We build short machine-tool feed axes and want a new AC servo motor for them, direct on the screw and without a brake.
The maker is a motor builder with its own casting, pressing, winding and machining. Its blanking presses end at 100 t, and final assembly is by hand on benches.

1. Volume: 12,000 a year.
2. Rating: 850 W, 5.41 N m continuous at 1,500 rpm, 16.2 N m peak, 3,000 rpm top speed. Our amplifier gives three-phase 200 V, 7.3 A continuous and 22 A peak.
3. Rotor inertia: 13.5 to 16 kg cm2, because the amplifier's stored tuning stays.
4. Mounting: a 110 H7 bore and four M8 threads on a 145 mm circle, on a 130 mm square pad.
5. Shaft end: 19 h6, 40 mm long, tip 58 mm from the mounting face, 6 mm key, M6 thread in the end.
6. Shaft loads: 980 N radial at the middle of the shaft end together with 392 N axial either way, for 15,000 h at 1,500 rpm.
7. Room: 165 mm behind the mounting face. On the connector side, 130 mm from the shaft's axis without plugs; elsewhere, within the 130 mm square.
8. Mass: 8 kg at most, since one fitter lifts it.
9. Position feedback: 131,072 steps a turn, serial over RS-485, from 5 V and at most 200 mA.
10. Connectors: they must take our present cables, MS3102A18-10P for power (A, B, C phases, D earth) and MS3102A20-29P for feedback (H 5 V, G 0 V, C and D data, J shield).
11. Environment: oil and coolant splash, air up to 40 C, no fan. IP67 except where the shaft comes out.
12. Service: a fitter must be able to change the feedback unit with hand tools, without disturbing the motor's main bearings.

# The design

The amplifier fixes the torque constant: 5.41 N m from 7.3 A is 0.74 N m/A, and the peak asks for the same. The pad fixes the width at 130 mm. What I can choose is how to fill 165 mm of length, and the shaft load and the feedback compete with the winding for it.

**Torque in a short body**

A distributed winding is the smooth-running choice, but its end turns are long. With six poles, a coil at 47 mm radius spans 49 mm, and end turns leaning at 45 degrees stand about 25 mm off the core. One coil on each tooth stands 9.5 mm off, insulator included. The difference is about 31 mm over both ends, which would take this motor from 146 mm to 177 mm. I take twelve slots, ten poles and a coil on every tooth.

The stator is 50 mm long with an 80 mm bore. Each coil has 29 turns of 1.12 mm wire, and four in series make 116 turns a phase. At 0.71 mWb a pole and a winding factor of 0.933 the linkage is 77 mWb. Times 1.5, five pole pairs and 10.3 A crest, that is 5.9 N m; I count on 5.8 at the shaft. At 22 A the iron begins to saturate, and I estimate 16.7 N m. At 3,000 rpm the back-EMF is 148 V between lines, and with the winding's own drop I expect to need 186 V of the 200.

Ten poles mean 125 Hz at 1,500 rpm, so the stator is built of 0.5 mm M400-50A sheet; its eddy loss is about 6 W there and 25 W at top speed. The rotor's flux is steady, but its core uses the same sheet. The copper is the larger heater: 0.43 ohm a phase when hot gives 3 x 7.3² x 0.43 = 69 W.

Twelve slots and ten poles cog 60 times a turn, every 6 degrees. I split the magnets into two rows offset by 3 degrees, so the main ripple of one row opposes the other's. The rotor sheet has its poles 1.5 degrees off the keying tab; turned over, the same sheet makes the second row, and one die serves both.

Core, magnets and shaft come to about 12.8 kg cm2, short of the tuning range. A 3 mm ring closes each end of the core anyway. In brass the pair adds 1.6 kg cm2, where aluminium would add 0.5, and brass carries no flux past the magnets' ends.

**A frame that grips the stator**

A one-piece cast housing would save a joint, but 1.5 degrees of draft over 88 mm leaves 2.3 mm a side to bore away at one end, into the porous middle of the wall. I use a 6063-T6 extrusion between two die-cast A380 shields. The extrusion has no draft, and brings its cooling grooves and a guide groove for the stator.

The frame is shrunk on with 0.18 mm of interference. Aluminium outgrows steel by 11 millionths a kelvin, so on 118 mm the grip lasts for 139 K above room temperature, to over 150 C. The M6 threads for the shields begin 8 mm deep, so each screw has at least 12.5 mm to stretch over and keeps its preload. Spigots centre the shields and a spring pin clocks each.

**Holding 980 N on a 19 mm end**

The main bearings' centres are 83 mm apart and the load acts 49 mm ahead of the front one. The front bearing therefore carries 980 x 132 / 83 = 1,560 N and the rear one 580 N. The shaft, in C45, sees its largest nominal bending stress at the front bearing: 48 N m on 25 mm is 31 MPa. At the circlip groove 30 MPa and a notch factor of 4 make 120, where C45 endures about 200. The key passes 1.7 kN at peak torque, about 20 MPa on the keyway's flank.

The simplest layout is two bearings pushed forward by a spring. Mine gives 160 N at 148 N/mm; an inward thrust of 392 N would drive the shaft back by about 1.6 mm. So the front bearing, a 6305, is fixed both ways: a shoulder and circlip on the shaft, and a shoulder and a screwed steel retainer in the flange. The rear 6204 slides against the spring and lets the shaft and housing grow apart.

An outward pull adds to the spring, 552 N in all. The front bearing's equivalent load is then about 1.85 kN, and (22.5 / 1.85)³ million turns is about 20,000 h at 1,500 rpm.

**Seventeen bits behind a working bearing**

A bare code disc on the motor shaft would be shortest. But one step is 0.048 mrad, and a sideways shift of 0.01 mm at a 15 mm track radius reads as 0.67 mrad, or 14 steps. The loaded shaft can move that much. I give the encoder its own pair of preloaded 6801 bearings, so disc and detector stay together, and let the whole body follow the shaft. A slotted spring sheet, the tether, stops it from turning.

The disc has 1,024 lines, each split into 128. Its hollow shaft sits on a 1:10 cone on the motor shaft's tail, drawn home by one M4 screw. An M5 screw in the same hole jacks it off, so nothing is pressed and the main bearings stay untouched. The main board carries the processor, a regulator and the RS-485 line, with a surge clamp at the harness socket.

**Getting the wires out dry**

The power receptacle's solder cups reach 14 mm behind its flange, and the frame's wall over the core is 6 mm. Moving the receptacle behind the winding needs 35 mm of frame where I have 12, and the motor grows to about 169 mm. A hollow pedestal, 27.5 mm high, stands it off instead and holds a spare turn of each lead for soldering. The leads leave through a rubber bush behind the core. Frame, pedestal and power shell meet on bare metal, which earths them and sets the seals' squeeze.

The O-rings are 1.5 mm cord in 1.2 mm of depth, a squeeze of a fifth. The feedback harness has a loop that lets the cover lift by 50 mm before it is unplugged.

**Order on the bench**

The front bearing and its retainer go into the flange first, because the rotor hides the screws afterwards. The rotor is pressed in with the inner ring backed through the seal's bore, then the circlip goes on. The framed stator is lowered over the rotor on a guide, and the rear shield, oil seal, pedestal and power receptacle follow. The encoder, built aside, goes on at any angle. Harness, cover and key follow, and then the rotor is locked by winding current and the offset is stored.

**What holds and what is thin**

- Volume and presses: the presses suffice. The heaviest blank is the retainer, 421 mm of cut in 4 mm steel, about 66 of the 100 t with a fifth in hand. The bench hours for 12,000 a year are still to be timed.
- Continuous torque and power: 5.8 N m calculated; the temperature in 40 C air without a fan is to be tested.
- Peak torque: 16.7 N m estimated against 16.2, a thin margin, to be tested. It takes the magnets at 80 C; some 30 K more uses it up, so their temperature must be worked out and the stack lengthened if needed. The peak isn't available at 3,000 rpm, where the voltage is nearly used up; up to what speed it holds must be worked out for the buyer.
- Top speed: to be tested at 200 V.
- Inertia: met, about 14.4 kg cm2 in 13.5 to 16.
- Mounting and shaft end: met: pilot 109.98 mm, four holes of 9 on 145, end 18.99 x 40 with its tip at 58, key 6, thread M6.
- Shaft loads: met, about 20,000 h against 15,000; continuous running at 3,000 rpm halves it.
- Room: met behind the face, 146 of 165 mm, and on the connector side, 114 of 130. The other sides fill the 130 mm square exactly, so flange, frame and shield must shrink by their tolerance and paint.
- Mass: about 6.8 kg estimated, under 8, to be weighed.
- Feedback: 131,072 steps and 150 of 200 mA, met. That is resolution: the disc is centred within 0.005 mm, which still allows about 7 steps of error once a turn. The amplifier's RS-485 protocol must be asked of the buyer.
- Connectors: met, both types wired as asked.
- IP67: to be tested. The feedback receptacle's gasket has no metal stop, so its squeeze depends on even tightening; it needs one. MS3102A isn't a sealed class: both inserts must be potted, which isn't in the model yet.
- Encoder change: met with hand tools, if the M5 screw has a square-cut end, because it pushes on a ring only 0.5 mm wide round the tail's M4 thread. The offset must be stored again, for which the amplifier must lock the rotor: an open question to the buyer. A front bearing change, by contrast, means taking the motor apart.

design.py (build123d, millimetres) builds the pieces and their assembly, and ends with product, the parts list, where each made piece names the folder of its shop programs. Its other words: bodies: what moves as one, the first standing still; joins: how the copies of a body hold; joints: a tree, each at 0 in the pose drawn; flexible: thin and springy; cables: drawn only; order: each copy with the way it comes from, and how far; show: about six seconds of the product at work; stands: false if it is held, hung or bolted down; mounted: what a wall, door or bench holds; in_place: wound, tied or threaded where it sits; yearly: how many are made in a year; spec: the ratings, loads, sizes and flows of such a product; drives: what moves each axis; tools: tool points with their payload. Part 1 of 3:

FILE: design.py
"""850 W AC servo motor with a 130 mm flange: 12 slots, 10 poles, 17-bit optical encoder.

Flange, frame, rear shield and shaft share one datum: z runs along the shaft, from the mounting face toward the tip.
The cover and the encoder's pieces are drawn from the rear shield's deck, with z toward the rear and y toward the receptacle.
"""
import math
from functools import cache

from build123d import *


def polar(radius, angle):
    return radius * math.cos(math.radians(angle)), radius * math.sin(math.radians(angle))


def lean(depth, angle):
    """How far a drafted wall moves over its depth."""
    return abs(depth) * math.tan(math.radians(angle))


def pattern(radius, count, start=0):
    return [polar(radius, start + 360 * k / count) for k in range(count)]


def corners(pitch):
    return [(x * pitch / 2, y * pitch / 2) for x, y in ((1, 1), (-1, 1), (-1, -1), (1, -1))]


# ---- Shop allowances
STOCK = 0.5  # on cast faces that are machined
DRAFT, CORE_DRAFT, MOULD_DRAFT = 1.5, 3, 1
LEAD_IN = 0.5
PITCH = {2: 0.4, 2.5: 0.45, 3: 0.5, 4: 0.7, 5: 0.8, 6: 1.0}
CLEARANCE = {2: 2.2, 2.5: 2.7, 3: 3.4, 4: 4.5, 6: 6.6}

# ---- Stations along the shaft
SHAFT_TIP = 58
PILOT_HEIGHT = 6
FRAME_FRONT, FRAME_LENGTH = -12, 88
FRAME_REAR = FRAME_FRONT - FRAME_LENGTH
RIM_REAR = FRAME_REAR - 4.5
DECK = RIM_REAR - 11
POWER_Z, SIGNAL_Z = -73, -127
FACE_HEIGHT = 146.35  # of the mounting face over the lowest point

# ---- Front flange: 130 servo flange, pilot 110 h7, four holes of 9 on a 145 circle
SQUARE, CORNER_D = 130, 165
PILOT_D, PILOT_WALL = 109.98, 5
MOUNT_D, MOUNT_PCD = 9, 145
EAR_THICKNESS, PAD_FROM, PAD_TO = 7.5, 44, 61
WEB_FRONT, WEB_REAR, RIB = -1, -5.5, 3
POCKET_FROM, POCKET_TO, POCKET_FLOOR, POCKET_WALL = 57.3, 61.5, -8.3, 3.4  # in the mounting face
SEAL_BORE, SEAL_D, SEAL_WIDTH = 24, 40, 7  # DIN 3760 lip seal
SEAL_TOP, HUB_STEP = 8, 1.5  # the seal's boss, and the step over the bearing
SEAL_FLOOR = SEAL_TOP - SEAL_WIDTH - 0.5
SEAL_HUB_D, FRONT_HUB_D, THROAT_D = 49, 70, 36
RETAINER_PCD, RETAINER_BOSS_D = 71, 8
RETAINER_SCREWS = pattern(RETAINER_PCD / 2, 3, 90)
RETAINER_D, RETAINER_BORE, RETAINER_T = 80, 54, 4
RETAINER_NIP = 0.3  # even the narrowest bearing stands proud of its seat, so that the retainer clamps it
COUNTERSINK_D = 6.72  # ISO 10642 M3
FRONT_SCREW_SEAT, TIE_COUNTERBORE = -6.5, 10.5

# ---- Bearings 6305, 6204 and 6801 (bore, outside, width, inner ring's outside)
FRONT_BEARING, REAR_BEARING, ENCODER_BEARING = (25, 62, 17, 36.6), (20, 47, 14, 28.6), (12, 21, 5, 14.9)
FRONT_SEAT = -2.5  # front faces of the two main bearings
REAR_SEAT = -87
COLLAR_FRONT = FRONT_SEAT - FRONT_BEARING[2]
# Preload springs (bore, outside, thickness, waves, fitted height): 148 N/mm over 1.1 and 15 N/mm over 0.9
MAIN_WAVE, ENCODER_WAVE = (39, 46, 0.5, 4, 2.5), (17.4, 20.6, 0.2, 3, 1.5)
SPRING_FLOOR = REAR_SEAT - REAR_BEARING[2] - MAIN_WAVE[4]

# ---- Frame
ARM, WAIST_D, SEAM = 83, 129, 0.5
FACE_GROOVES = [(25.2, 28, 3), (29.2, 30.8, 3), (32.3, 33.7, 1), (36.4, 37.8, 1)]  # from, to, depth
LOW_RIB_DROP = 1.5
FLANK_GROOVES = [(62.5, 61.4, 0.6), (58.8, 57.7, 0.6)]
FINE_FROM, FINE_PITCH, FINE_WIDTH, FINE_DEPTH, FINE_COUNT = 57, 0.9, 0.6, 0.35, 8
TIE_PCD, TIE_ANGLE = 135, 59
TIE_LENGTH, TIE_THREAD, TIE_DRILL = 25, 23, 26
TIE_RELIEF = 8  # the threads begin this deep, so that each screw stretches over two diameters and keeps its preload
TIE_SCREWS = pattern(TIE_PCD / 2, 4, TIE_ANGLE)
SPIGOT_D, SPIGOT_LENGTH, SPIGOT_WALL = 121, 6, 4  # H7/k6, line to line
CLOCK_PIN, CLOCK_D, CLOCK_LENGTH, CLOCK_PROUD = polar(65.5, 64.5), 3, 8, 2.4  # one pin at each end clocks the shields
CLOCK_HOLE = (CLOCK_D + 0.2, CLOCK_PROUD + 0.4)
CORD, GLAND_DEPTH, GLAND_WIDTH, GLAND_LAND = 1.5, 1.2, 2.15, 1.5  # O-ring grooves
FRAME_BORE, EXTRUDED_BORE = 118, 116
GUIDE_ANGLE, GUIDE_WIDTH, GUIDE_FLOOR = 165, 4.4, 60.1  # the extruded groove that leads the stator in
LEAD_SLOT_Z, LEAD_SLOT = -86, (15, 7)
EARTH_X, EARTH_Z = 3.5, -61
PEDESTAL_THREAD, PEDESTAL_DRILL = 5.75, 6.5  # flat-bottomed, for a bottoming tap

# ---- Stator
SHEET, SHEETS = 0.5, 100
STACK = SHEET * SHEETS
STACK_FRONT = -28
STACK_REAR = STACK_FRONT - STACK
SLOTS, POLES = 12, 10
SHRINK_FIT = 0.18  # the frame goes on at 180 C, and grips until it is over 150 C
STATOR_D, STATOR_BORE = FRAME_BORE + SHRINK_FIT, 80
TOOTH, SHOE_BACK, YOKE_FACE, SLOT_MOUTH, SLOT_CORNER = 10, 42.5, 52, 3, 0.75
FIRST_TOOTH = -75
STACK_PINS, STACK_PIN_D = pattern(55, 3, 60), 3
NIB_ANGLE, NIB_WIDTH, NIB_TIP, NIB_R = GUIDE_ANGLE - FIRST_TOOTH, GUIDE_WIDTH - 0.4, GUIDE_FLOOR - 0.3, 0.4
WELD_GROOVES, WELD_GROOVE_D = pattern(STATOR_D / 2 + 0.5, 6, 30), 3
LINER_T, LINER_PLAY, WEDGE_T = 0.25, 0.2, 0.35
LINING = LINER_PLAY + LINER_T
INSULATOR_T, INSULATOR_D, FENCE_T, FENCE_WIDTH, END_TURN = 3, 115, 1.4, 17, 6.5
INSULATOR_PEG_D, INSULATOR_PEG_LENGTH = STACK_PIN_D - 0.35, 2.5  # the play takes up the scatter of the moulding's shrinkage
NEEDLE_GAP = 2
COIL_IN, COIL_OUT = SHOE_BACK + LINING + WEDGE_T + 0.05, YOKE_FACE - LINING - 0.05
TAIL_D, TAIL_LENGTH, TAIL_START, TAIL_FINISH = 1.2, 1, 44.5, 50

# ---- Rotor
CORE_D, CORE_BORE = 70, 28
SKEW = 3
MAGNET_T, MAGNET_EDGE, MAGNET_ARC, BAND_T = 4, 1.4, 33.5, 0.3
RIDGE_WIDTH, RIDGE_HEIGHT = 1.2, 0.8
TAB_WIDTH, TAB_FLOOR, PUNCH_R = 4, 12.7, 0.3
TAB = (TAB_WIDTH - 0.04, TAB_FLOOR + 0.1)  # width and tip of the tab in the bore
CORE_HOLES, CORE_HOLE_D = pattern(22, 5), 5
RING_D, RING_T, RING_HOLES, RING_HOLE_D = 76, 3, pattern(28, 8, 22.5), 6

# ---- Shaft: end 19 h6 x 40 with a DIN 6885 keyway
END_D, END_LENGTH = 18.99, 40
KEY, KEY_LENGTH, KEYWAY_DEPTH, KEY_ANGLE = 6, 32, 3.5, -106
KEYWAY = KEY - 0.03  # P9: the key sits tight
END_THREAD, END_DRILL = 16, 21  # M6
COLLAR_D, SHOULDER_D, NECK_D = 33, 25, 11
BEARING_GRIP, CORE_GRIP = 0.01, 0.06  # k5 journals; the core's seat before its straight knurl is raised
CIRCLIP_25, SNAP_RING = (23.9, 1.2, 30), (11.4, 1.0, 14)  # DIN 471 and lugless SW 12: groove, thickness, outside
RELIEF_WIDTH, RELIEF_DEPTH = 1.5, 0.25
TAPER_D, TAPER, TAPER_LENGTH, TAPER_MOUTH = 9, 1 / 10, 13, -8.5  # encoder cone 1:10
TAIL_THREAD, TAIL_DRILL = 12, 15

# ---- Rear shield
NECK_OUTSIDE, NECK_WALL, DECK_T = 88, 3.5, 4
DECK_RELIEF, DECK_PAD = 1, 7  # the tether stands on two pads, clear of the deck
COVER_SCREWS, COVER_BOSS_D = pattern(43.5, 4, 45), 8.4
COVER_SPIGOT_D, COVER_SPIGOT_LENGTH, COVER_PLAY = 80, 5, 0.1
REAR_HUB_D, WELL_D, FLOOR_T, TAIL_HOLE_D = 55, 48, 3, 16
TETHER_SCREWS = pattern(31.5, 2)
BLIND_THREAD, BLIND_DRILL = 8, 9.5  # M3 holes in the shield and the flange

# ---- Encoder cover
COVER_LENGTH, COVER_END, COVER_EDGE, COVER_DRAFT = 28, 2.5, 2.5, 1
LOBE_SQUARE, LOBE_R = 71.5, 3
COVER_PARTING = 1.5
COVER_SEAT, COVER_COUNTERBORE = 23.5, 6
BOX_BACK, BOX_FACE, BOX_BORE, BOX_FLOOR = 50, 67.5, 30.8, 55.5
BOX_EAR, BOX_NOTCH = 6.5, 11.8  # the box is notched behind its four screw ears
BOX_CENTRE = DECK - SIGNAL_Z
DUCT_WIDTH, DUCT_TOP = 26, 25.5
WINDOWS = [(BOX_FLOOR, BOX_CENTRE, (21.5, 21.5, 9)), (BOX_FLOOR - 21, 15.5, (19, 11.5, 5.2))]  # the duct's ends: y, z and outline

# ---- Pedestal and receptacles (flange, hole pitch, thread, bore, insert, back shell)
POWER_SHELL = (35, 27, 28.6, 24.4, 19.6, 25.4)  # MIL-DTL-5015 shell 18, thread 1-1/8-18
SIGNAL_SHELL = (38, 29.4, 31.75, 27.6, 24, 28.6)  # MIL-DTL-5015 shell 20, thread 1-1/4-18
SHELL_FLANGE, SHELL_BARREL, SHELL_BACK, SHELL_R, INSERT_FACE = 3, 18.5, 11, 4, 5
SHELL_EDGE, DIMPLE, DIMPLE_D = 0.5, (4.5, -15.7), 2
POWER_PINS, POWER_PIN_D = dict(zip("CBAD", corners(7))), 2.4
# Contacts are lettered clockwise from the key
SIGNAL_PINS, SIGNAL_PIN_D = dict(zip("MLKJHGFEDCBANTSRP", pattern(8.7, 12, -90) + pattern(4.1, 5, -90))), 1.6
PIN_TIP, CUP_END = 17, -14
PEDESTAL_HEIGHT, PEDESTAL_TOP, PEDESTAL_BASE, PEDESTAL_NOSE = 27.5, 40, 42, 31.5
PEDESTAL_TOP_R, PEDESTAL_NOSE_R, PEDESTAL_HEEL_R, PEDESTAL_WALL, COLUMN_D = 4.5, 10, 5.5, 3.5, 6.6
PEDESTAL_EDGE = 1.5
PEDESTAL_RIM = 1.2  # bare metal on the frame, round the gasket's recess
POWER_RING, POWER_GLAND = 28.5, 2  # bore of the O-ring under the power receptacle, and its groove's width
GASKET_T, GASKET_GAP, GASKET_INSET, GASKET_WINDOW = 1, 0.8, PEDESTAL_RIM + 0.2, (17.4, 35.6, 2)
BUSH_WALL, BUSH_LENGTH, BUSH_LIP, BUSH_BARB = 1, 7.5, 1, 0.5
LUG_T, LUG_REACH, LUG_BARREL, LUG_TURN = 0.8, 9.5, 3.4, -55
EARTH_WASHER = (4.3, 9, 0.5)  # pressed flat

# ---- Encoder
TETHER_T, TETHER_PAD, TETHER_FILLET, TETHER_HOLE = 0.3, 7.5, 0.6, 3.2
LEG_WIDTH, LEG_REACH, LEG_SLOT, TETHER_SHOULDER, TETHER_TOP = 1, 15, 1.5, 21, 32
FEET = pattern(19, 2, 90)
PLATE_D, PLATE_FRONT, PLATE_REAR, ENCODER_HUB_D, ENCODER_LIP_D = 52, 2.5, 5.5, 27, 18.5
PAIR_PITCH = ENCODER_BEARING[2] + ENCODER_WAVE[4]
PAIR_FRONT = PLATE_REAR - ENCODER_BEARING[2] - PAIR_PITCH
ENCODER_HUB_END = PAIR_FRONT - 1.5
DISC_D, DISC_T, DISC_SEAT, DISC_FLANGE_D, TRACK_R = 36, 1, 8.5, 20, 15
DISC_PLAY = 0.2  # room to centre the tracks on the turning spindle
CHIP, RETICLE_T = (4, 4, 1.5), 0.2
QUILL_END, QUILL_FLOOR = 10.5, 6
BOARD_SCREWS, BOARD_BOSS_D, BOARD_BOSS_END = pattern(22.5, 3, 60), 6.5, 1.3
HOLDER_WALL, HOLDER_PLAY, HOLDER_SKIRT, HOLDER_TOP = 1.5, 0.3, 3.5, 16
PEGS, PEG_HOLE, PEG_D, PEG_LENGTHS = pattern(23, 3)[1:], 2.5, 2.4, (3.5, 2)  # into the body, and into the main board
MAIN_BOARD_D, MAIN_BOARD_T, MAIN_BOARD_HOLE = 55, 1.6, 9
DETECTOR_T, DETECTOR_R, DETECTOR_FROM, DETECTOR_WIDTH = 1.0, 25.3, 11, 29
DETECTOR_SCREWS = [(19, 10.5), (19, -10.5)]
DOWELS, DOWEL_D, DOWEL_LENGTH, DOWEL_GRIP = [(13.7, 11.8), (13.7, -11.8)], 2.5, 6, 0.02
DOWEL_HOLE = DOWEL_D + 0.05  # in the detector board
HEADER_X, HEADER_WAYS, HEADER_PITCH, HEADER_PIN, HEADER_HOLE = 22.3, 8, 1.27, 0.4, 0.65
HEADER_PINS = [(HEADER_X, HEADER_PITCH * ((HEADER_WAYS - 1) / 2 - k)) for k in range(HEADER_WAYS)]
STRIP, BOARD_SOCKET, SOCKET_HOLE, PIN_ENTRY = (2.1, 2), (2.2, 4.3), 0.7, 2.5  # width and height of the header's strip and of its socket
LED_LEGS, LED_HOLE = [(TRACK_R, 1.27), (TRACK_R, -1.27)], 0.7
LED_CAN, LED_FLANGE, LED_LENGTH = 4.7, 5.4, 4.6  # TO-46
CLIP_T, CLIP_WIDTH, CLIP_REACH, CLIP_BORE, CLIP_ANGLE = 0.4, 3.2, 5.5, 3, 60
SOCKET_Y, SOCKET, PLUG, PLUG_PITCH, PLUG_GRIP = 20, (10.5, 5, 3.7), (9, 5, 2.5), 1.5, 0.06  # JST ZH, 5 ways


# ======== Sketch helpers
def half_section(points):
    """A face through (radius, z) points, to be revolved about z."""
    with BuildSketch(Plane.XZ) as sketch:
        with BuildLine():
            Polyline(*points, close=True)
        make_face()
    return sketch.sketch


def cast_section(points, radius=0.6):
    """The same with its inside corners rounded, as a die leaves them."""
    turns = [(b[0] - a[0]) * (c[1] - b[1]) - (b[1] - a[1]) * (c[0] - b[0]) for a, b, c in zip([points[-1], *points], points, [*points[1:], points[0]])]
    sense = sum(a[0] * b[1] - b[0] * a[1] for a, b in zip(points, [*points[1:], points[0]]))
    inside = [p for p, turn in zip(points, turns) if turn * sense < 0]
    with BuildSketch(Plane.XZ) as sketch:
        with BuildLine():
            Polyline(*[p[:2] for p in points], close=True)
        make_face()
        for p in inside:
            fillet(sketch.vertices().sort_by_distance((*p[:2], 0))[0], p[2] if len(p) > 2 else radius)
    return sketch.sketch


def cored_lead(diameter, depth):
    """The tapered lead that a core pin leaves for a drill; it enters at z = 0 and runs down."""
    with BuildPart() as lead:
        Cone(diameter / 2 - lean(depth, 2), diameter / 2, depth, align=(Align.CENTER, Align.CENTER, Align.MAX))
    return lead.part


def cross_outline(z, span=SQUARE):
    """Four arms round a waist: the outline that frame, flange and rear rim share."""
    with BuildSketch(Plane.XY.offset(z)) as sketch:
        RectangleRounded(span, ARM, 1.5)
        RectangleRounded(ARM, span, 1.5)
        Circle(WAIST_D / 2)
    return sketch.sketch


def spigot_line(diameter, root, way, length, play=0):
    """A spigot with its O-ring groove, from the root to the tip."""
    r = (diameter - play) / 2
    floor, near, far = diameter / 2 - GLAND_DEPTH, root + way * GLAND_LAND, root + way * (GLAND_LAND + GLAND_WIDTH)
    tip = root + way * length
    return [(r, root), (r, near), (floor, near), (floor, far), (r, far), (r, tip - way * LEAD_IN), (r - LEAD_IN, tip)]


def gland_middle(root, way):
    return root + way * (GLAND_LAND + GLAND_WIDTH / 2)


def tapped_hole(size, thread, drill, point=31):
    """A blind tapped hole that enters at z = 0 and runs down, ending in the drill's point."""
    core = (size - PITCH[size]) / 2
    with BuildPart() as hole:
        revolve(half_section([(0, 0), (size / 2, 0), (size / 2, -thread), (core, -thread), (core, -drill), (0, -drill - lean(core, point))]), Axis.Z)
    return hole.part


def drilled_hole(diameter, depth, point=31):
    """A plain hole that enters at z = 0 and runs down, ending in the drill's point."""
    r = diameter / 2
    with BuildPart() as hole:
        revolve(half_section([(0, 0), (r, 0), (r, -depth), (0, -depth - lean(r, point))]), Axis.Z)
    return hole.part


def clock_hole(z, way):
    """The blind hole in a shield's joint face that takes the frame's pin."""
    diameter, depth = CLOCK_HOLE
    with BuildPart() as hole:
        with Locations((*CLOCK_PIN, z + way * depth / 2)):
            Cylinder(diameter / 2, depth)
    return hole.part


def tap_list(size, places, start, end):
    return [{"male": False, "d": size, "pitch": PITCH[size], "from": [x, y, start], "to": [x, y, end]} for x, y in places]


# ======== Front flange
FRONT_HUB_END = COLLAR_FRONT + RETAINER_NIP
FRONT_BORE_R = FRONT_BEARING[1] / 2 + 0.005
FRONT_SPIGOT = spigot_line(SPIGOT_D, FRAME_FRONT, -1, SPIGOT_LENGTH)
SEAL_LINE = [(SEAL_D / 2 + LEAD_IN, SEAL_TOP), (SEAL_D / 2, SEAL_TOP - 2 * LEAD_IN), (SEAL_D / 2, SEAL_FLOOR), (THROAT_D / 2, SEAL_FLOOR)]
PILOT_LINE = [(SEAL_HUB_D / 2 + 2, SEAL_TOP), (SEAL_HUB_D / 2 + 2, PILOT_HEIGHT),
              (PILOT_D / 2 - LEAD_IN, PILOT_HEIGHT), (PILOT_D / 2, PILOT_HEIGHT - LEAD_IN), (PILOT_D / 2, 0), (CORNER_D / 2 + 1, 0)]
FRONT_BORE_LINE = [(FRONT_BORE_R + LEAD_IN, FRONT_HUB_END), (FRONT_BORE_R, FRONT_HUB_END + LEAD_IN), (FRONT_BORE_R, FRONT_SEAT),
                   (RETAINER_BORE / 2, FRONT_SEAT), (RETAINER_BORE / 2, FRONT_SEAT + 0.5), (THROAT_D / 2, FRONT_SEAT + 0.5)]


def flange_pockets():
    """They core out the rim from the mounting face, and leave a boss round each frame screw and a rib to each bolt pad."""
    with BuildSketch(Plane((0, 0, STOCK), x_dir=(1, 0, 0), z_dir=(0, 0, -1))) as pockets:
        for turn in (0, 90):
            Rectangle(SQUARE - 2 * POCKET_WALL, ARM - 2 * POCKET_WALL, rotation=turn)
        Circle(POCKET_TO)
        Circle(POCKET_FROM, mode=Mode.SUBTRACT)
        with PolarLocations(TIE_PCD / 2, 4, -TIE_ANGLE):
            Circle(TIE_COUNTERBORE / 2 + 2.2, mode=Mode.SUBTRACT)
        with PolarLocations(POCKET_FROM, 4, 45):
            Rectangle(MOUNT_D * 2, RIB - 0.5, mode=Mode.SUBTRACT)
        fillet(pockets.vertices(), 0.8)
    return pockets.sketch


@cache
def flange_casting():
    """The die casting, parted at its front face."""
    rear, top, boss = FRAME_FRONT - STOCK, PILOT_HEIGHT + STOCK, SEAL_TOP + STOCK
    spigot_end, hub_end = FRAME_FRONT - SPIGOT_LENGTH - STOCK, FRONT_HUB_END - STOCK
    pilot, spigot, room = PILOT_D / 2 + STOCK, SPIGOT_D / 2 + STOCK, SPIGOT_D / 2 - SPIGOT_WALL
    with BuildPart() as casting:
        # Ears, arms and bolt pads, trimmed to the square with its clipped corners
        with BuildSketch(Plane.XY.offset(STOCK)):
            Rectangle(CORNER_D, CORNER_D)
        extrude(amount=-STOCK - EAR_THICKNESS)
        extrude(cross_outline(-EAR_THICKNESS, SQUARE + 10), amount=rear + EAR_THICKNESS, taper=CORE_DRAFT)
        with BuildSketch(Plane.XY.offset(-EAR_THICKNESS)):
            with Locations(*corners(PAD_FROM + PAD_TO)):
                RectangleRounded(PAD_TO - PAD_FROM, PAD_TO - PAD_FROM, 2)
        extrude(amount=rear + EAR_THICKNESS, taper=CORE_DRAFT)
        with BuildSketch(Plane.XY.offset(STOCK)) as outline:
            Rectangle(SQUARE, SQUARE)
            Circle(CORNER_D / 2, mode=Mode.INTERSECT)
            fillet(outline.vertices(), 5)
        extrude(amount=rear - STOCK, taper=DRAFT, mode=Mode.INTERSECT)
        # Pilot ring, web, hubs and spigot
        Cylinder(spigot - 1, 40, mode=Mode.SUBTRACT)
        revolve(cast_section([
            (THROAT_D / 2 - STOCK, SEAL_FLOOR + STOCK), (SEAL_D / 2 - 0.3 - lean(SEAL_WIDTH, 3.5), SEAL_FLOOR + STOCK), (SEAL_D / 2 - 0.3, boss),
            (SEAL_HUB_D / 2, boss), (SEAL_HUB_D / 2 + lean(boss - HUB_STEP, CORE_DRAFT), HUB_STEP, 1.5), (FRONT_HUB_D / 2 - 2, HUB_STEP), (FRONT_HUB_D / 2 + 0.5, WEB_FRONT, 1.5),
            (PILOT_D / 2 - PILOT_WALL - lean(top - WEB_FRONT, CORE_DRAFT), WEB_FRONT, 1.5), (PILOT_D / 2 - PILOT_WALL, top),
            (pilot, top), (pilot + lean(PILOT_HEIGHT, 2), STOCK), (spigot + 2, STOCK), (spigot + 2, rear), (spigot + lean(SPIGOT_LENGTH, 2), rear), (spigot, spigot_end),
            (room, spigot_end), (room - lean(SPIGOT_LENGTH, CORE_DRAFT), rear - 1), (POCKET_FROM - 3.2, rear + 1.5), (POCKET_FROM - 3.5, WEB_REAR, 1),
            (FRONT_HUB_D / 2 + lean(hub_end - WEB_REAR, CORE_DRAFT), WEB_REAR, 1), (FRONT_HUB_D / 2, hub_end),
            (FRONT_BORE_R - 0.2, hub_end), (FRONT_BORE_R - 0.2 - lean(FRONT_BEARING[2], 2.3), FRONT_SEAT - 0.3), (THROAT_D / 2 - 0.3, FRONT_SEAT - 0.3)]), Axis.Z)
        # Ribs, and bosses for the retainer's screws
        with BuildSketch(Plane.XY.offset(WEB_REAR + 1)):
            with PolarLocations((FRONT_HUB_D / 2 + room) / 2 - 0.5, 6, 30):
                Rectangle(room - FRONT_HUB_D / 2 + 2, RIB + 0.3)
        extrude(amount=FRAME_FRONT - WEB_REAR + 0.5, taper=CORE_DRAFT)
        with BuildSketch(Plane.XY.offset(WEB_REAR + 1)):
            with Locations(*RETAINER_SCREWS):
                Circle(RETAINER_BOSS_D / 2 + lean(hub_end - WEB_REAR, CORE_DRAFT))
        extrude(amount=hub_end - WEB_REAR - 1, taper=CORE_DRAFT)
        # Cored leads for the bolt holes and counterbores, and pockets in the thick corners
        with BuildSketch(Plane.XY.offset(rear)):
            with PolarLocations(MOUNT_PCD / 2, 4, 45):
                Circle(MOUNT_D / 2 - 0.3)
        extrude(amount=STOCK - rear, taper=2.3, mode=Mode.SUBTRACT)
        with BuildSketch(Plane.XY.offset(STOCK)):
            with Locations(*TIE_SCREWS):
                Circle(5)
        extrude(amount=FRONT_SCREW_SEAT, taper=CORE_DRAFT, mode=Mode.SUBTRACT)
        extrude(flange_pockets(), amount=STOCK - POCKET_FLOOR, taper=CORE_DRAFT, mode=Mode.SUBTRACT)
    return casting.part


@cache
def make_front_flange():
    with BuildPart() as flange:
        add(flange_casting())
        # Turned on both sides
        step = RETAINER_D / 2 + 2
        revolve(half_section([*SEAL_LINE[::-1], *PILOT_LINE, (CORNER_D / 2 + 1, FRAME_FRONT), *FRONT_SPIGOT, (step, FRONT_SPIGOT[-1][1]), (step, FRONT_HUB_END), *FRONT_BORE_LINE]), Axis.Z, mode=Mode.INTERSECT)
        with PolarLocations(MOUNT_PCD / 2, 4, 45):
            Hole(MOUNT_D / 2)
        with Locations(*TIE_SCREWS):
            CounterBoreHole(CLEARANCE[6] / 2, TIE_COUNTERBORE / 2, -FRONT_SCREW_SEAT)
        with Locations(*[Location((x, y, FRONT_HUB_END), (180, 0, 0)) for x, y in RETAINER_SCREWS]):
            add(tapped_hole(3, BLIND_THREAD, BLIND_DRILL), mode=Mode.SUBTRACT)
        add(clock_hole(FRAME_FRONT, 1), mode=Mode.SUBTRACT)
    return flange.part


@cache
def make_bearing_retainer():
    """It is screwed on from inside before the rotor goes in; the countersunk heads centre it."""
    with BuildPart() as retainer:
        with BuildSketch():
            Circle(RETAINER_D / 2)
            Circle(RETAINER_BORE / 2, mode=Mode.SUBTRACT)
        extrude(amount=RETAINER_T)
        with Locations(*[Location((x, y, 0), (180, 0, 0)) for x, y in RETAINER_SCREWS]):
            CounterSinkHole(CLEARANCE[3] / 2, COUNTERSINK_D / 2, counter_sink_angle=90)
    return retainer.part


# ======== Frame
RECESS = SPIGOT_LENGTH + 0.5
FRAME_BORE_LINE = [(SPIGOT_D / 2 + LEAD_IN, FRAME_FRONT), (SPIGOT_D / 2, FRAME_FRONT - 2 * LEAD_IN), (SPIGOT_D / 2, FRAME_FRONT - RECESS),
                   (FRAME_BORE / 2 + LEAD_IN, FRAME_FRONT - RECESS), (FRAME_BORE / 2, FRAME_FRONT - RECESS - 2 * LEAD_IN), (FRAME_BORE / 2, STACK_REAR), (EXTRUDED_BORE / 2, STACK_REAR)]
FRAME_REAR_LINE = [(SPIGOT_D / 2 + LEAD_IN, FRAME_REAR), (SPIGOT_D / 2, FRAME_REAR + 2 * LEAD_IN), (SPIGOT_D / 2, FRAME_REAR + RECESS), (EXTRUDED_BORE / 2, FRAME_REAR + RECESS)]


@cache
def frame_profile():
    """The extruded section: grooved faces, finely ribbed flanks, and a bore with a guide groove."""
    with BuildSketch() as grooves:
        for start, end, depth in [*FACE_GROOVES, (FACE_GROOVES[0][0], FACE_GROOVES[1][1], LOW_RIB_DROP)]:
            with Locations(((start + end) / 2, SQUARE / 2)):
                RectangleRounded(end - start, 2 * depth, 0.4)
        for start, end, depth in FLANK_GROOVES:
            with Locations((ARM / 2, (start + end) / 2)):
                RectangleRounded(2 * depth, start - end, 0.4)
        fine = [Location((ARM / 2, FINE_FROM - k * FINE_PITCH)) for k in range(FINE_COUNT)]
        fine += [Location(polar(WAIST_D / 2, 45 + k * math.degrees(2 * FINE_PITCH / WAIST_D)), 45 + k * math.degrees(2 * FINE_PITCH / WAIST_D)) for k in (1, 2, 3)]
        with Locations(*fine):
            Polygon((-FINE_DEPTH, 0), (0.1, -FINE_WIDTH / 2), (0.1, FINE_WIDTH / 2), align=None)
        mirror(about=Plane.YZ)
    with BuildSketch() as profile:
        add(cross_outline(0))
        with PolarLocations(0, 4):
            add(grooves.sketch, mode=Mode.SUBTRACT)
        Circle(EXTRUDED_BORE / 2, mode=Mode.SUBTRACT)
        with PolarLocations(GUIDE_FLOOR - 2, 1, GUIDE_ANGLE):
            RectangleRounded(4, GUIDE_WIDTH, NIB_R, mode=Mode.SUBTRACT)
    return profile.sketch


CONNECTOR_FACE = Plane.XZ.offset(SQUARE / 2)
PEDESTAL_SCREWS = [(x, POWER_Z + z) for x, z in corners(POWER_SHELL[1])]


@cache
def make_frame():
    with BuildPart() as frame:
        # A chamfer at each end makes the seams
        extrude(cross_outline(FRAME_REAR), amount=FRAME_LENGTH)
        chamfer(frame.edges().filter_by(Plane.XY), SEAM)
        with BuildSketch(Plane.XY.offset(FRAME_REAR)):
            add(frame_profile())
        extrude(amount=FRAME_LENGTH, mode=Mode.INTERSECT)
        # Stator seat with its shoulder, and a recess for each shield
        revolve(half_section([(0, FRAME_FRONT), *FRAME_BORE_LINE, (0, STACK_REAR)]), Axis.Z, mode=Mode.SUBTRACT)
        revolve(half_section([(0, FRAME_REAR), *FRAME_REAR_LINE, (0, FRAME_REAR + RECESS)]), Axis.Z, mode=Mode.SUBTRACT)
        # At each end four counter-drilled M6 and a pin's hole, drilled from the solid
        for z, turn in ((FRAME_FRONT, 0), (FRAME_REAR, 180)):
            with Locations(*[Location((x, y, z), (turn, 0, 0)) for x, y in TIE_SCREWS]):
                add(tapped_hole(6, TIE_THREAD, TIE_DRILL), mode=Mode.SUBTRACT)
                add(drilled_hole(CLEARANCE[6], TIE_RELIEF), mode=Mode.SUBTRACT)
            with Locations((*CLOCK_PIN, z)):
                Cylinder(CLOCK_D / 2, 2 * (CLOCK_LENGTH - CLOCK_PROUD), mode=Mode.SUBTRACT)
        # Under the pedestal: the leads' slot, the earth screw's thread and four blind M3
        with BuildSketch(CONNECTOR_FACE):
            with Locations((0, LEAD_SLOT_Z)):
                SlotOverall(*LEAD_SLOT)
            with Locations((EARTH_X, EARTH_Z)):
                Circle(4 / 2)
        extrude(amount=-10, mode=Mode.SUBTRACT)
        with Locations(CONNECTOR_FACE):
            with Locations(*PEDESTAL_SCREWS):
                add(tapped_hole(3, PEDESTAL_THREAD, PEDESTAL_DRILL, 0), mode=Mode.SUBTRACT)
    return frame.part


# ======== Rear shield
REAR_HUB_END = REAR_SEAT + 0.5
REAR_BORE_R = REAR_BEARING[1] / 2 + 0.01  # the outer ring slides
REAR_SPIGOT = spigot_line(SPIGOT_D, FRAME_REAR, 1, SPIGOT_LENGTH)
COVER_SPIGOT = spigot_line(COVER_SPIGOT_D, DECK, -1, COVER_SPIGOT_LENGTH, COVER_PLAY)
REAR_BORE_LINE = [(REAR_BORE_R + LEAD_IN, REAR_HUB_END), (REAR_BORE_R, REAR_HUB_END - LEAD_IN), (REAR_BORE_R, SPRING_FLOOR), (TAIL_HOLE_D / 2 - 1, SPRING_FLOOR)]
DECK_LINE = [(COVER_SPIGOT_D / 2 - 3, DECK - COVER_SPIGOT_LENGTH), (COVER_SPIGOT_D / 2 - 3, DECK), (WELL_D / 2 - 1, DECK)]


@cache
def shield_casting():
    """The die casting, parted at the rim's front face."""
    front, deck, spigot_end = FRAME_REAR + STOCK, DECK - STOCK, FRAME_REAR + SPIGOT_LENGTH + STOCK
    cover_end, hub_end, floor = DECK - COVER_SPIGOT_LENGTH - STOCK, REAR_HUB_END + STOCK, SPRING_FLOOR - FLOOR_T
    spigot, room, neck, web = SPIGOT_D / 2 + STOCK, SPIGOT_D / 2 - SPIGOT_WALL, NECK_OUTSIDE / 2, RIM_REAR + 4
    ring, under, relief = COVER_SPIGOT_D / 2 + STOCK, DECK + DECK_T, DECK + DECK_RELIEF
    with BuildPart() as casting:
        extrude(cross_outline(front), amount=RIM_REAR - front, taper=2.5)
        fillet(casting.faces().sort_by(Axis.Z)[0].edges(), 0.8)
        # Neck with its four screw bosses; hub and both spigots
        revolve(cast_section([(0, hub_end), (spigot, hub_end), (spigot, spigot_end), (spigot + lean(SPIGOT_LENGTH, 2), front), (spigot + 1.5, front), (spigot + 1.5, RIM_REAR),
                              (neck + lean(deck - RIM_REAR, DRAFT), RIM_REAR), (neck, deck), (ring + lean(COVER_SPIGOT_LENGTH, 2.5), deck), (ring, cover_end), (0, cover_end)]), Axis.Z)
        with BuildSketch(Plane.XY.offset(RIM_REAR)):
            with Locations(*COVER_SCREWS):
                Circle(COVER_BOSS_D / 2 + lean(deck - RIM_REAR, DRAFT))
        extrude(amount=deck - RIM_REAR, taper=DRAFT)
        # Cored from the motor's side round the hub
        with BuildSketch(Plane.XZ) as hollow:
            with BuildLine():
                Polyline((REAR_HUB_D / 2, hub_end), (spigot + 1, hub_end), (spigot + 1, spigot_end), (room, spigot_end), (room - lean(spigot_end - web, CORE_DRAFT), web), (neck - NECK_WALL, web),
                         (neck - NECK_WALL - lean(under - web, CORE_DRAFT), under), (REAR_HUB_D / 2 + lean(under - hub_end, 2), under), close=True)
            make_face()
            fillet([v for v in hollow.vertices() if v.Y < FRAME_REAR], 1.5)
        revolve(axis=Axis.Z, mode=Mode.SUBTRACT)
        # Bearing pocket, shaft hole and the encoder's well
        bore, inner, far = REAR_BORE_R - 0.3, DECK_LINE[0][0] - 0.3, CORNER_D / 2
        revolve(cast_section([(far, hub_end), (bore, hub_end), (bore - lean(SPRING_FLOOR - hub_end, 2.3), SPRING_FLOOR + STOCK), (TAIL_HOLE_D / 2 + lean(FLOOR_T, 5), SPRING_FLOOR + STOCK),
                              (TAIL_HOLE_D / 2, floor), (WELL_D / 2 - lean(deck - floor, CORE_DRAFT), floor, 1.5), (WELL_D / 2, relief), (inner - lean(COVER_SPIGOT_LENGTH, 4.5), relief), (inner, cover_end), (far, cover_end)]),
                Axis.Z, mode=Mode.INTERSECT)
        # Ribs from hub to neck, and pads and bosses for the tether's screws
        with BuildSketch(Plane.XY.offset(relief)):
            with PolarLocations(TETHER_SCREWS[0][0] + 1.5, 2):
                RectangleRounded(DECK_PAD + 3, DECK_PAD, 1)
        extrude(amount=deck - relief, taper=5)
        with BuildSketch(Plane.XY.offset(under - 1)):
            with PolarLocations((REAR_HUB_D / 2 + neck - NECK_WALL) / 2, 6):
                Rectangle(neck - NECK_WALL - REAR_HUB_D / 2 + 4.4, RIB + 0.7)
        extrude(amount=web - under - 1, taper=CORE_DRAFT)
        with BuildSketch(Plane.XY.offset(under - 1)):
            with PolarLocations(TETHER_SCREWS[0][0] - 1.2, 2):
                RectangleRounded(10, 7, 2)
        extrude(amount=web - under + 0.5, taper=CORE_DRAFT)
    return casting.part


@cache
def make_rear_shield():
    with BuildPart() as shield:
        add(shield_casting())
        # Turned on both sides
        far, step, cast = CORNER_D / 2, NECK_OUTSIDE / 2, REAR_BORE_LINE[-1][0]
        revolve(half_section([*REAR_BORE_LINE[::-1], (step, REAR_HUB_END), (step, REAR_SPIGOT[-1][1]), *REAR_SPIGOT[::-1], (far, FRAME_REAR), (far, DECK), *COVER_SPIGOT, *DECK_LINE, (cast, DECK)]), Axis.Z, mode=Mode.INTERSECT)
        with Locations(*[(x, y, RIM_REAR) for x, y in TIE_SCREWS]):
            Hole(CLEARANCE[6] / 2)
        with Locations(*[Location((x, y, DECK), (180, 0, 0)) for x, y in COVER_SCREWS + TETHER_SCREWS]):
            add(tapped_hole(3, BLIND_THREAD, BLIND_DRILL), mode=Mode.SUBTRACT)
        add(clock_hole(FRAME_REAR, -1), mode=Mode.SUBTRACT)
    return shield.part


# ======== Encoder cover
COVER_RECESS = COVER_SPIGOT_LENGTH + 0.5


def box_plane(y):
    """Square to the receptacle's axis, looking outward."""
    return Plane((0, y, BOX_CENTRE), x_dir=(1, 0, 0), z_dir=(0, 1, 0))


def slide_room():
    """All that lies beyond the back of the receptacle's box, which is drafted both ways from the parting and notched at its corners."""
    reach = 80
    with BuildPart() as room:
        with BuildSketch(Plane.YZ):
            Polygon((BOX_BACK, COVER_PARTING), (BOX_BACK + lean(reach, 2), COVER_PARTING - reach), (3 * reach, COVER_PARTING - reach), (3 * reach, COVER_PARTING + reach), (BOX_BACK + lean(reach, 2), COVER_PARTING + reach), align=None)
        extrude(amount=SIGNAL_SHELL[0], both=True)
        for side in (1, -1):
            with BuildSketch(Plane.XY.offset(BOX_CENTRE + side * BOX_NOTCH)):
                with Locations(*[(x * (BOX_NOTCH + reach / 4), BOX_FACE - BOX_EAR - 0.4 - reach / 4) for x in (1, -1)]):
                    RectangleRounded(reach / 2, reach / 2, 1)
            extrude(amount=side * reach, taper=-CORE_DRAFT, mode=Mode.SUBTRACT)
    return room.part


def cover_window():
    """The harness's way from the box into the cover."""
    with BuildPart() as window:
        for y, z, outline in WINDOWS:
            with BuildSketch(box_plane(y)):
                with Locations((0, BOX_CENTRE - z)):
                    RectangleRounded(*outline)
        loft(ruled=True)
    return window.part


def cover_room():
    with BuildPart() as room:
        with BuildSketch(Plane.XY.offset(-STOCK)):
            Circle(COVER_SPIGOT_D / 2 - 0.25)
        extrude(amount=COVER_LENGTH - COVER_END + STOCK, taper=2)
        fillet(room.edges().sort_by(Axis.Z)[-1], 1.5)
    return room.part


@cache
def cover_casting():
    """The die casting; a slide forms the receptacle's box."""
    with BuildPart() as box:
        with BuildSketch(box_plane(BOX_BACK)):
            grown = lean(BOX_FACE - BOX_BACK, DRAFT)
            RectangleRounded(SIGNAL_SHELL[0] + 2 * grown, SIGNAL_SHELL[0] + 2 * grown, SHELL_R + grown)
        extrude(amount=BOX_FACE + STOCK - BOX_BACK, taper=DRAFT)
        add(slide_room(), mode=Mode.INTERSECT)
    with BuildPart() as lobes:
        with BuildSketch(Plane.XY.offset(COVER_PARTING)):
            RectangleRounded(LOBE_SQUARE, LOBE_SQUARE, LOBE_R + lean(COVER_LENGTH, COVER_DRAFT))
        extrude(amount=COVER_LENGTH - COVER_PARTING, taper=COVER_DRAFT)
        fillet(lobes.faces().sort_by(Axis.Z)[-1].edges(), COVER_EDGE - 0.5)
    with BuildPart() as casting:
        with BuildSketch(Plane.XY.offset(COVER_PARTING)):
            Circle(NECK_OUTSIDE / 2)
        extrude(amount=COVER_LENGTH - COVER_PARTING, taper=DRAFT)
        fillet(casting.edges().sort_by(Axis.Z)[-1], COVER_EDGE + 1)
        add(lobes.part)
        extrude(casting.faces().sort_by(Axis.Z)[0], amount=COVER_PARTING + STOCK)
        with BuildSketch(Plane.XY.offset(COVER_PARTING)):
            with Locations((0, BOX_FLOOR - 11)):
                Rectangle(DUCT_WIDTH, 22)
        extrude(amount=DUCT_TOP - COVER_PARTING, taper=DRAFT)
        add(box.part)
        add(cover_room(), mode=Mode.SUBTRACT)
        with BuildSketch(box_plane(BOX_FACE + STOCK)):
            Circle(BOX_BORE / 2)
        extrude(amount=BOX_FLOOR - BOX_FACE - STOCK, taper=CORE_DRAFT, mode=Mode.SUBTRACT)
        add(cover_window(), mode=Mode.SUBTRACT)
        # Cored leads for the screw holes, from both ends
        for place, leads in ((Pos(0, 0, COVER_LENGTH), ((COVER_COUNTERBORE - 0.4, 4), (CLEARANCE[3] + 0.1, 14.5))), (Location((0, 0, -STOCK), (180, 0, 0)), ((CLEARANCE[3] - 0.1, 10.5),))):
            with Locations(*[place * Pos(x, y) for x, y in COVER_SCREWS]):
                for diameter, depth in leads:
                    add(cored_lead(diameter, depth), mode=Mode.SUBTRACT)
    return casting.part


@cache
def make_encoder_cover():
    with BuildPart() as cover:
        add(cover_casting())
        # Joint face and spigot bore
        r = COVER_SPIGOT_D / 2
        revolve(half_section([(0, -1), (BOX_BACK - 0.5, -1), (BOX_BACK - 0.5, 0), (r + LEAD_IN, 0), (r, LEAD_IN), (r, COVER_RECESS), (0, COVER_RECESS)]), Axis.Z, mode=Mode.SUBTRACT)
        split(bisect_by=box_plane(BOX_FACE), keep=Keep.BOTTOM)
        with Locations(*[(x, y, COVER_LENGTH) for x, y in COVER_SCREWS]):
            CounterBoreHole(CLEARANCE[3] / 2, COVER_COUNTERBORE / 2, COVER_LENGTH - COVER_SEAT)
        with Locations(box_plane(BOX_FACE)):
            with Locations(*corners(SIGNAL_SHELL[1])):
                Hole(3 / 2, BOX_EAR + 1)
    return cover.part


# ======== Pedestal: z outward from the frame, y toward the flange
def pedestal_outline(z, inset=0):
    """The pedestal's section at a height: its nose slopes back toward the top."""
    share = z / PEDESTAL_HEIGHT
    half = (PEDESTAL_BASE + (PEDESTAL_TOP - PEDESTAL_BASE) * share) / 2 - inset
    nose = PEDESTAL_NOSE + (PEDESTAL_TOP / 2 - PEDESTAL_NOSE) * share - inset
    if inset == PEDESTAL_WALL:
        half -= lean(z, 1)  # more draft on the core
    with BuildSketch(Plane.XY.offset(z)) as outline:
        Polygon((-half, -half), (half, -half), (half, nose), (-half, nose), align=None)
        fillet(outline.vertices().group_by(Axis.Y)[-1], PEDESTAL_NOSE_R + (PEDESTAL_TOP_R - PEDESTAL_NOSE_R) * share - inset)
        fillet(outline.vertices().group_by(Axis.Y)[0], PEDESTAL_HEEL_R + (PEDESTAL_TOP_R - PEDESTAL_HEEL_R) * share - inset)
    return outline.sketch


def column_sketch(z, diameter):
    """The four screw columns, each tied to a side wall, and those at the heel to the end wall too."""
    reach = PEDESTAL_TOP / 2 - 1 - POWER_SHELL[1] / 2
    with BuildSketch(Plane.XY.offset(z)) as columns:
        for x, y in corners(POWER_SHELL[1]):
            with Locations((x + math.copysign(reach, x), y - reach * (y < 0))):
                RectangleRounded(2 * reach + diameter, 2 * reach * (y < 0) + diameter, diameter / 2 - 0.5)
    return columns.sketch


@cache
def pedestal_casting():
    ceiling, top = PEDESTAL_HEIGHT - PEDESTAL_WALL, PEDESTAL_HEIGHT + STOCK
    with BuildPart() as room:
        loft([pedestal_outline(-STOCK, PEDESTAL_WALL), pedestal_outline(ceiling, PEDESTAL_WALL)], ruled=True)
        extrude(column_sketch(ceiling, COLUMN_D + 2 * lean(ceiling, 2)), amount=-STOCK - ceiling, taper=2, mode=Mode.SUBTRACT)
        with BuildSketch(Plane.XY.offset(ceiling)):
            Circle(POWER_SHELL[5] / 2 + 0.7)
        extrude(amount=top - ceiling, taper=5)
    with BuildPart() as casting:
        loft([pedestal_outline(-STOCK), pedestal_outline(top)], ruled=True)
        fillet(casting.faces().sort_by(Axis.Z)[-1].edges(), PEDESTAL_EDGE)
        add(room.part, mode=Mode.SUBTRACT)
        # Cored leads for the screw holes, from both ends
        with Locations(*[place * Pos(x, y) for place in (Pos(0, 0, top), Location((0, 0, -STOCK), (180, 0, 0))) for x, y in corners(POWER_SHELL[1])]):
            add(cored_lead(CLEARANCE[3] - 0.1, 10.5), mode=Mode.SUBTRACT)
    return casting.part


@cache
def make_pedestal():
    """Frame, pedestal and receptacle meet on bare metal, which earths them and sets the squeeze of both seals."""
    with BuildPart() as pedestal:
        add(pedestal_casting())
        split(bisect_by=Plane.XY, keep=Keep.TOP)
        split(bisect_by=Plane.XY.offset(PEDESTAL_HEIGHT), keep=Keep.BOTTOM)
        # The gasket's recess and the O-ring's groove
        extrude(pedestal_outline(0, PEDESTAL_RIM), amount=GASKET_GAP, mode=Mode.SUBTRACT)
        with BuildSketch(Plane.XY.offset(PEDESTAL_HEIGHT)):
            Circle(POWER_RING / 2 + POWER_GLAND)
            Circle(POWER_RING / 2, mode=Mode.SUBTRACT)
        extrude(amount=-GLAND_DEPTH, mode=Mode.SUBTRACT)
        with Locations(*corners(POWER_SHELL[1])):
            Hole(CLEARANCE[3] / 2)
    return pedestal.part


@cache
def make_pedestal_gasket():
    with BuildPart() as gasket:
        with BuildSketch():
            add(pedestal_outline(0, GASKET_INSET))
            RectangleRounded(*GASKET_WINDOW, mode=Mode.SUBTRACT)
            with Locations(*corners(POWER_SHELL[1])):
                Circle(CLEARANCE[3] / 2, mode=Mode.SUBTRACT)
        extrude(amount=GASKET_T)
    return gasket.part


@cache
def make_lead_bush():
    length, width = LEAD_SLOT
    with BuildPart() as bush:
        with BuildSketch():
            SlotOverall(length + 2 * BUSH_LIP, width + 2 * BUSH_LIP)
        extrude(amount=BUSH_WALL)
        with BuildSketch():
            SlotOverall(length + 0.3, width + 0.3)
        extrude(amount=-BUSH_LENGTH)
        with BuildSketch(Plane.XY.offset(-BUSH_LENGTH)):  # the barb catches inside the frame
            SlotOverall(length + 2 * BUSH_BARB, width + 2 * BUSH_BARB)
        extrude(amount=-1, taper=30)
        with BuildSketch():
            SlotOverall(length - 2 * BUSH_WALL, width - 2 * BUSH_WALL)
        extrude(amount=2 * BUSH_LENGTH, both=True, mode=Mode.SUBTRACT)
    return bush.part


# ======== Stator; the first tooth lies along x
HALF_PITCH = 180 / SLOTS


def slot_side(inset=0):
    """From under the shoe, along the tooth and the yoke, to the middle of the slot."""
    yoke = YOKE_FACE - inset
    return [(SHOE_BACK + inset, TOOTH / 2 + inset), (yoke, TOOTH / 2 + inset), (yoke, lean(yoke, HALF_PITCH))]


def across_slot(point):
    """The same point on the slot's other side."""
    return polar(math.hypot(*point), 2 * HALF_PITCH - math.degrees(math.atan2(point[1], point[0])))


def slot_wall(u, gap):
    """Half the width, at u along the tooth, that leaves a gap in the middle of the slot."""
    return lean(u, HALF_PITCH) - gap / 2 / math.cos(math.radians(HALF_PITCH))


def slot_outline():
    """The slot's corners as (x, y, radius), from inside the bore."""
    side = [(u, slot_wall(u, SLOT_MOUTH), 0) for u in (STATOR_BORE / 2 - 4, SHOE_BACK)] + [(*p, SLOT_CORNER) for p in slot_side()]
    return side + [(*across_slot((x, y)), r) for x, y, r in side[-2::-1]]

def slotted_ring(outside, bore):
    with BuildSketch() as slot:
        Polygon(*[(x, y) for x, y, _ in slot_outline()], align=None)
        fillet([v for v in slot.vertices() if any(r and math.dist((v.X, v.Y), (x, y)) < 0.01 for x, y, r in slot_outline())], SLOT_CORNER)
    with BuildSketch() as ring:
        Circle(outside / 2)
        Circle(bore / 2, mode=Mode.SUBTRACT)
        with PolarLocations(0, SLOTS):
            add(slot.sketch, mode=Mode.SUBTRACT)
    return ring.sketch


@cache
def make_stator_lamination():  # electrical steel, insulated by a phosphate coat
    with BuildPart() as lamination:
        with BuildSketch():
            add(slotted_ring(STATOR_D, STATOR_BORE))
            with PolarLocations(NIB_TIP - 2, 1, NIB_ANGLE):  # the nib runs in the frame's groove
                RectangleRounded(4, NIB_WIDTH, NIB_R)
            with Locations(*STACK_PINS):
                Circle(STACK_PIN_D / 2, mode=Mode.SUBTRACT)
            with Locations(*WELD_GROOVES):
                Circle(WELD_GROOVE_D / 2, mode=Mode.SUBTRACT)
        extrude(amount=SHEET)
    return lamination.part


LINER_LENGTH = STACK + 2 * INSULATOR_T


def liner_line(inset):
    """The lips cover the shoes out to the slot's mouth."""
    side = [(SHOE_BACK + inset, slot_wall(SHOE_BACK + LINING, SLOT_MOUTH)), *slot_side(inset)]
    return [*side, *map(across_slot, side[-2::-1])]


@cache
def make_slot_liner():
    with BuildPart() as liner:
        with BuildSketch():
            with BuildLine():
                for inset in (LINER_PLAY, LINING):
                    FilletPolyline(*liner_line(inset), radius=SLOT_CORNER - inset)
                for end in (0, -1):
                    Line(liner_line(LINER_PLAY)[end], liner_line(LINING)[end])
            make_face()
        extrude(amount=LINER_LENGTH, dir=(0, 0, 1))
    return liner.part


@cache
def make_slot_wedge():
    """A folded T: its wings lap both lips of the liner and shut the mouth, and its stem parts the two coils."""
    under, over, tip = SHOE_BACK + LINING, SHOE_BACK + LINING + WEDGE_T, TOOTH / 2 + LINING + 0.4
    side = [(under, tip), (over, tip), *[(u, slot_wall(u, 2 * WEDGE_T)) for u in (over, COIL_OUT)]]
    with BuildPart() as wedge:
        with BuildSketch():
            Polygon((under, slot_wall(under, 0)), *side, *map(across_slot, side[::-1]), align=None)
        extrude(amount=LINER_LENGTH, dir=(0, 0, 1))
    return wedge.part


@cache
def make_end_insulator():
    height = INSULATOR_T + END_TURN
    with BuildPart() as insulator:
        extrude(slotted_ring(INSULATOR_D, STATOR_BORE + 1), amount=INSULATOR_T, dir=(0, 0, 1))
        # Fences inside and outside each coil
        with BuildSketch(Plane.XY.offset(INSULATOR_T)):
            with PolarLocations(SHOE_BACK - FENCE_T / 2 - 0.1, SLOTS):
                Rectangle(FENCE_T, FENCE_WIDTH)
            with PolarLocations(YOKE_FACE + FENCE_T / 2 + 0.1, SLOTS):
                Rectangle(FENCE_T, FENCE_WIDTH + 4)
        extrude(amount=height - INSULATOR_T, taper=MOULD_DRAFT)
        # Pegs that enter the stack's alignment holes
        with BuildSketch():
            with Locations(*STACK_PINS):
                Circle(INSULATOR_PEG_D / 2)
        extrude(amount=-INSULATOR_PEG_LENGTH, taper=MOULD_DRAFT)
    return insulator.part


@cache
def make_coil():
    length = LINER_LENGTH + 2 * END_TURN
    with BuildPart() as coil:
        for u in (COIL_IN, COIL_OUT):
            with BuildSketch(Plane.YZ.offset(u)):
                RectangleRounded(2 * slot_wall(u, NEEDLE_GAP), length, END_TURN)
        loft(ruled=True)
        with BuildSketch(Plane.YZ):
            Rectangle(TOOTH + 2 * LINING, LINER_LENGTH)
        extrude(amount=YOKE_FACE, mode=Mode.SUBTRACT)
        chamfer([e for e in coil.edges().filter_by(Axis.Z) if abs(e.center().Y) < TOOTH / 2 + 1], 0.2)
        with BuildSketch(Plane.XY.offset(-length / 2)):
            with Locations((TAIL_START, 0), (TAIL_FINISH, 0)):
                Circle(TAIL_D / 2)
        extrude(amount=-TAIL_LENGTH)
    return coil.part


# ======== Rotor; the keyways lie along x
@cache
def make_rotor_lamination():  # the stator's electrical steel and coat
    """The poles stand half the skew off the tab, so a half stack that is turned over gives the offset row."""
    with BuildPart() as lamination:
        with BuildSketch():
            Circle(CORE_D / 2)
            with PolarLocations(CORE_D / 2, POLES, SKEW / 2 + 180 / POLES):
                RectangleRounded(2 * RIDGE_HEIGHT, RIDGE_WIDTH, PUNCH_R)
            Circle(CORE_BORE / 2, mode=Mode.SUBTRACT)
            with Locations((TAB[1] + 2, 0)):
                RectangleRounded(4, TAB[0], PUNCH_R)
            with Locations(*CORE_HOLES):
                Circle(CORE_HOLE_D / 2, mode=Mode.SUBTRACT)
        extrude(amount=SHEET)
    return lamination.part


@cache
def make_magnet():
    r, half = CORE_D / 2, MAGNET_ARC / 2
    with BuildPart() as magnet:
        with BuildSketch():
            with BuildLine():
                ThreePointArc(polar(r, -half), (r, 0), polar(r, half))
                Line(polar(r, half), polar(r + MAGNET_EDGE, half))
                ThreePointArc(polar(r + MAGNET_EDGE, half), (r + MAGNET_T, 0), polar(r + MAGNET_EDGE, -half))
                Line(polar(r + MAGNET_EDGE, -half), polar(r, -half))
            make_face()
        extrude(amount=STACK / 2, dir=(0, 0, 1))
    return magnet.part


def plain_ring(bore, outside, length):
    with BuildPart() as ring:
        with BuildSketch():
            Circle(outside / 2)
            Circle(bore / 2, mode=Mode.SUBTRACT)
        extrude(amount=length)
    return ring.part


def make_magnet_band():
    return plain_ring(CORE_D + 2 * MAGNET_T, CORE_D + 2 * (MAGNET_T + BAND_T), STACK)


RING_BORE_LINE = [(CORE_BORE / 2 + LEAD_IN, RING_T), (CORE_BORE / 2, RING_T - LEAD_IN), (CORE_BORE / 2, 0)]


@cache
def make_balance_ring():
    """Half-hard brass: it carries no flux past the magnets' ends, and its weight makes up the rotor's rated inertia."""
    with BuildPart() as ring:
        revolve(half_section([*RING_BORE_LINE, (RING_D / 2, 0), (RING_D / 2, RING_T)]), Axis.Z)
        with Locations(*RING_HOLES):  # for balancing putty
            Hole(RING_HOLE_D / 2)
    return ring.part


CORE_FRONT, CORE_REAR = STACK_FRONT + RING_T, STACK_REAR - RING_T - 1
END_SHOULDER, SEAL_SHOULDER = SHAFT_TIP - END_LENGTH, FRONT_SEAT + 3
JOURNAL_END = REAR_SEAT - REAR_BEARING[2] - 0.5
TAPER_ROOT, TAIL_END = DECK - TAPER_MOUTH + 2, DECK - TAPER_MOUTH - TAPER_LENGTH
CLIP_GROOVE = (FRONT_SEAT, FRONT_SEAT + CIRCLIP_25[1] + 0.1)
# Seats from each end to the collar: diameter, start, shoulder
FRONT_SEATS = [(END_D, SHAFT_TIP, END_SHOULDER), (SEAL_BORE, END_SHOULDER, SEAL_SHOULDER), (FRONT_BEARING[0] + BEARING_GRIP, SEAL_SHOULDER, COLLAR_FRONT)]
REAR_SEATS = [(NECK_D, TAPER_ROOT, JOURNAL_END), (REAR_BEARING[0] + BEARING_GRIP, JOURNAL_END, REAR_SEAT), (SHOULDER_D, REAR_SEAT, CORE_REAR), (CORE_BORE + CORE_GRIP, CORE_REAR, CORE_FRONT)]
# Grinding reliefs at the shoulders: diameter of the seat, from, to
RELIEFS = [(d, end, end + math.copysign(RELIEF_WIDTH, start - end)) for d, start, end in (FRONT_SEATS[2], REAR_SEATS[1])]


def taper_radius(z, grip=BEARING_GRIP):
    return (TAPER_D + grip - TAPER * (DECK - TAPER_MOUTH - z)) / 2


def stepped_line(seats):
    """Each seat begins with a lead-in."""
    line = []
    for d, start, end in seats:
        edge = 0.4 if d == FRONT_SEATS[2][0] else LEAD_IN
        line += [(d / 2 - edge, start), (d / 2, start + math.copysign(edge, end - start)), (d / 2, end)]
    return line


SHAFT_FRONT_LINE = [*stepped_line(FRONT_SEATS), (COLLAR_D / 2, COLLAR_FRONT), (COLLAR_D / 2, CORE_FRONT)]
SHAFT_REAR_LINE = [(taper_radius(TAIL_END) - 0.3, TAIL_END), (taper_radius(TAIL_END + 0.3), TAIL_END + 0.3), (taper_radius(TAPER_ROOT), TAPER_ROOT), *stepped_line(REAR_SEATS)]
KEYWAY_END, TAB_WAY_END = SHAFT_TIP - KEY_LENGTH, STACK_FRONT


@cache
def make_shaft():
    with BuildPart() as shaft:
        revolve(half_section([(0, SHAFT_TIP), *SHAFT_FRONT_LINE, *SHAFT_REAR_LINE[::-1], (0, TAIL_END)]), Axis.Z)
        for floor, start, end in [(d / 2 - RELIEF_DEPTH, a, b) for d, a, b in RELIEFS] + [(CIRCLIP_25[0] / 2, *CLIP_GROOVE)]:
            revolve(half_section([(floor, start), (floor + 1, start), (floor + 1, end), (floor, end)]), Axis.Z, mode=Mode.SUBTRACT)
        # Keyway, open at the tip; the way for the laminations' tabs
        for floor, width, closed, opened in ((END_D / 2 - KEYWAY_DEPTH, KEYWAY, KEYWAY_END, SHAFT_TIP + KEY), (TAB_FLOOR, TAB_WIDTH, TAB_WAY_END, REAR_SEAT)):
            with BuildSketch(Plane.YZ.offset(floor)):
                with Locations((0, (closed + opened) / 2)):
                    SlotCenterToCenter(abs(opened - closed), width, rotation=90)
            extrude(amount=KEY, mode=Mode.SUBTRACT)
        with Locations((0, 0, SHAFT_TIP)):
            add(tapped_hole(6, END_THREAD, END_DRILL), mode=Mode.SUBTRACT)
        with Locations(Location((0, 0, TAIL_END), (180, 0, 0))):
            add(tapped_hole(4, TAIL_THREAD, TAIL_DRILL), mode=Mode.SUBTRACT)
    return shaft.part


# ======== Encoder
BODY_BORE_R = ENCODER_BEARING[1] / 2 + 0.01  # the outer rings are bonded while the wave washer spreads them
BODY_BORE_LINE = [(BODY_BORE_R + 0.3, PLATE_REAR), (BODY_BORE_R, PLATE_REAR - 0.3), (BODY_BORE_R, PAIR_FRONT), (ENCODER_LIP_D / 2 - 1, PAIR_FRONT)]
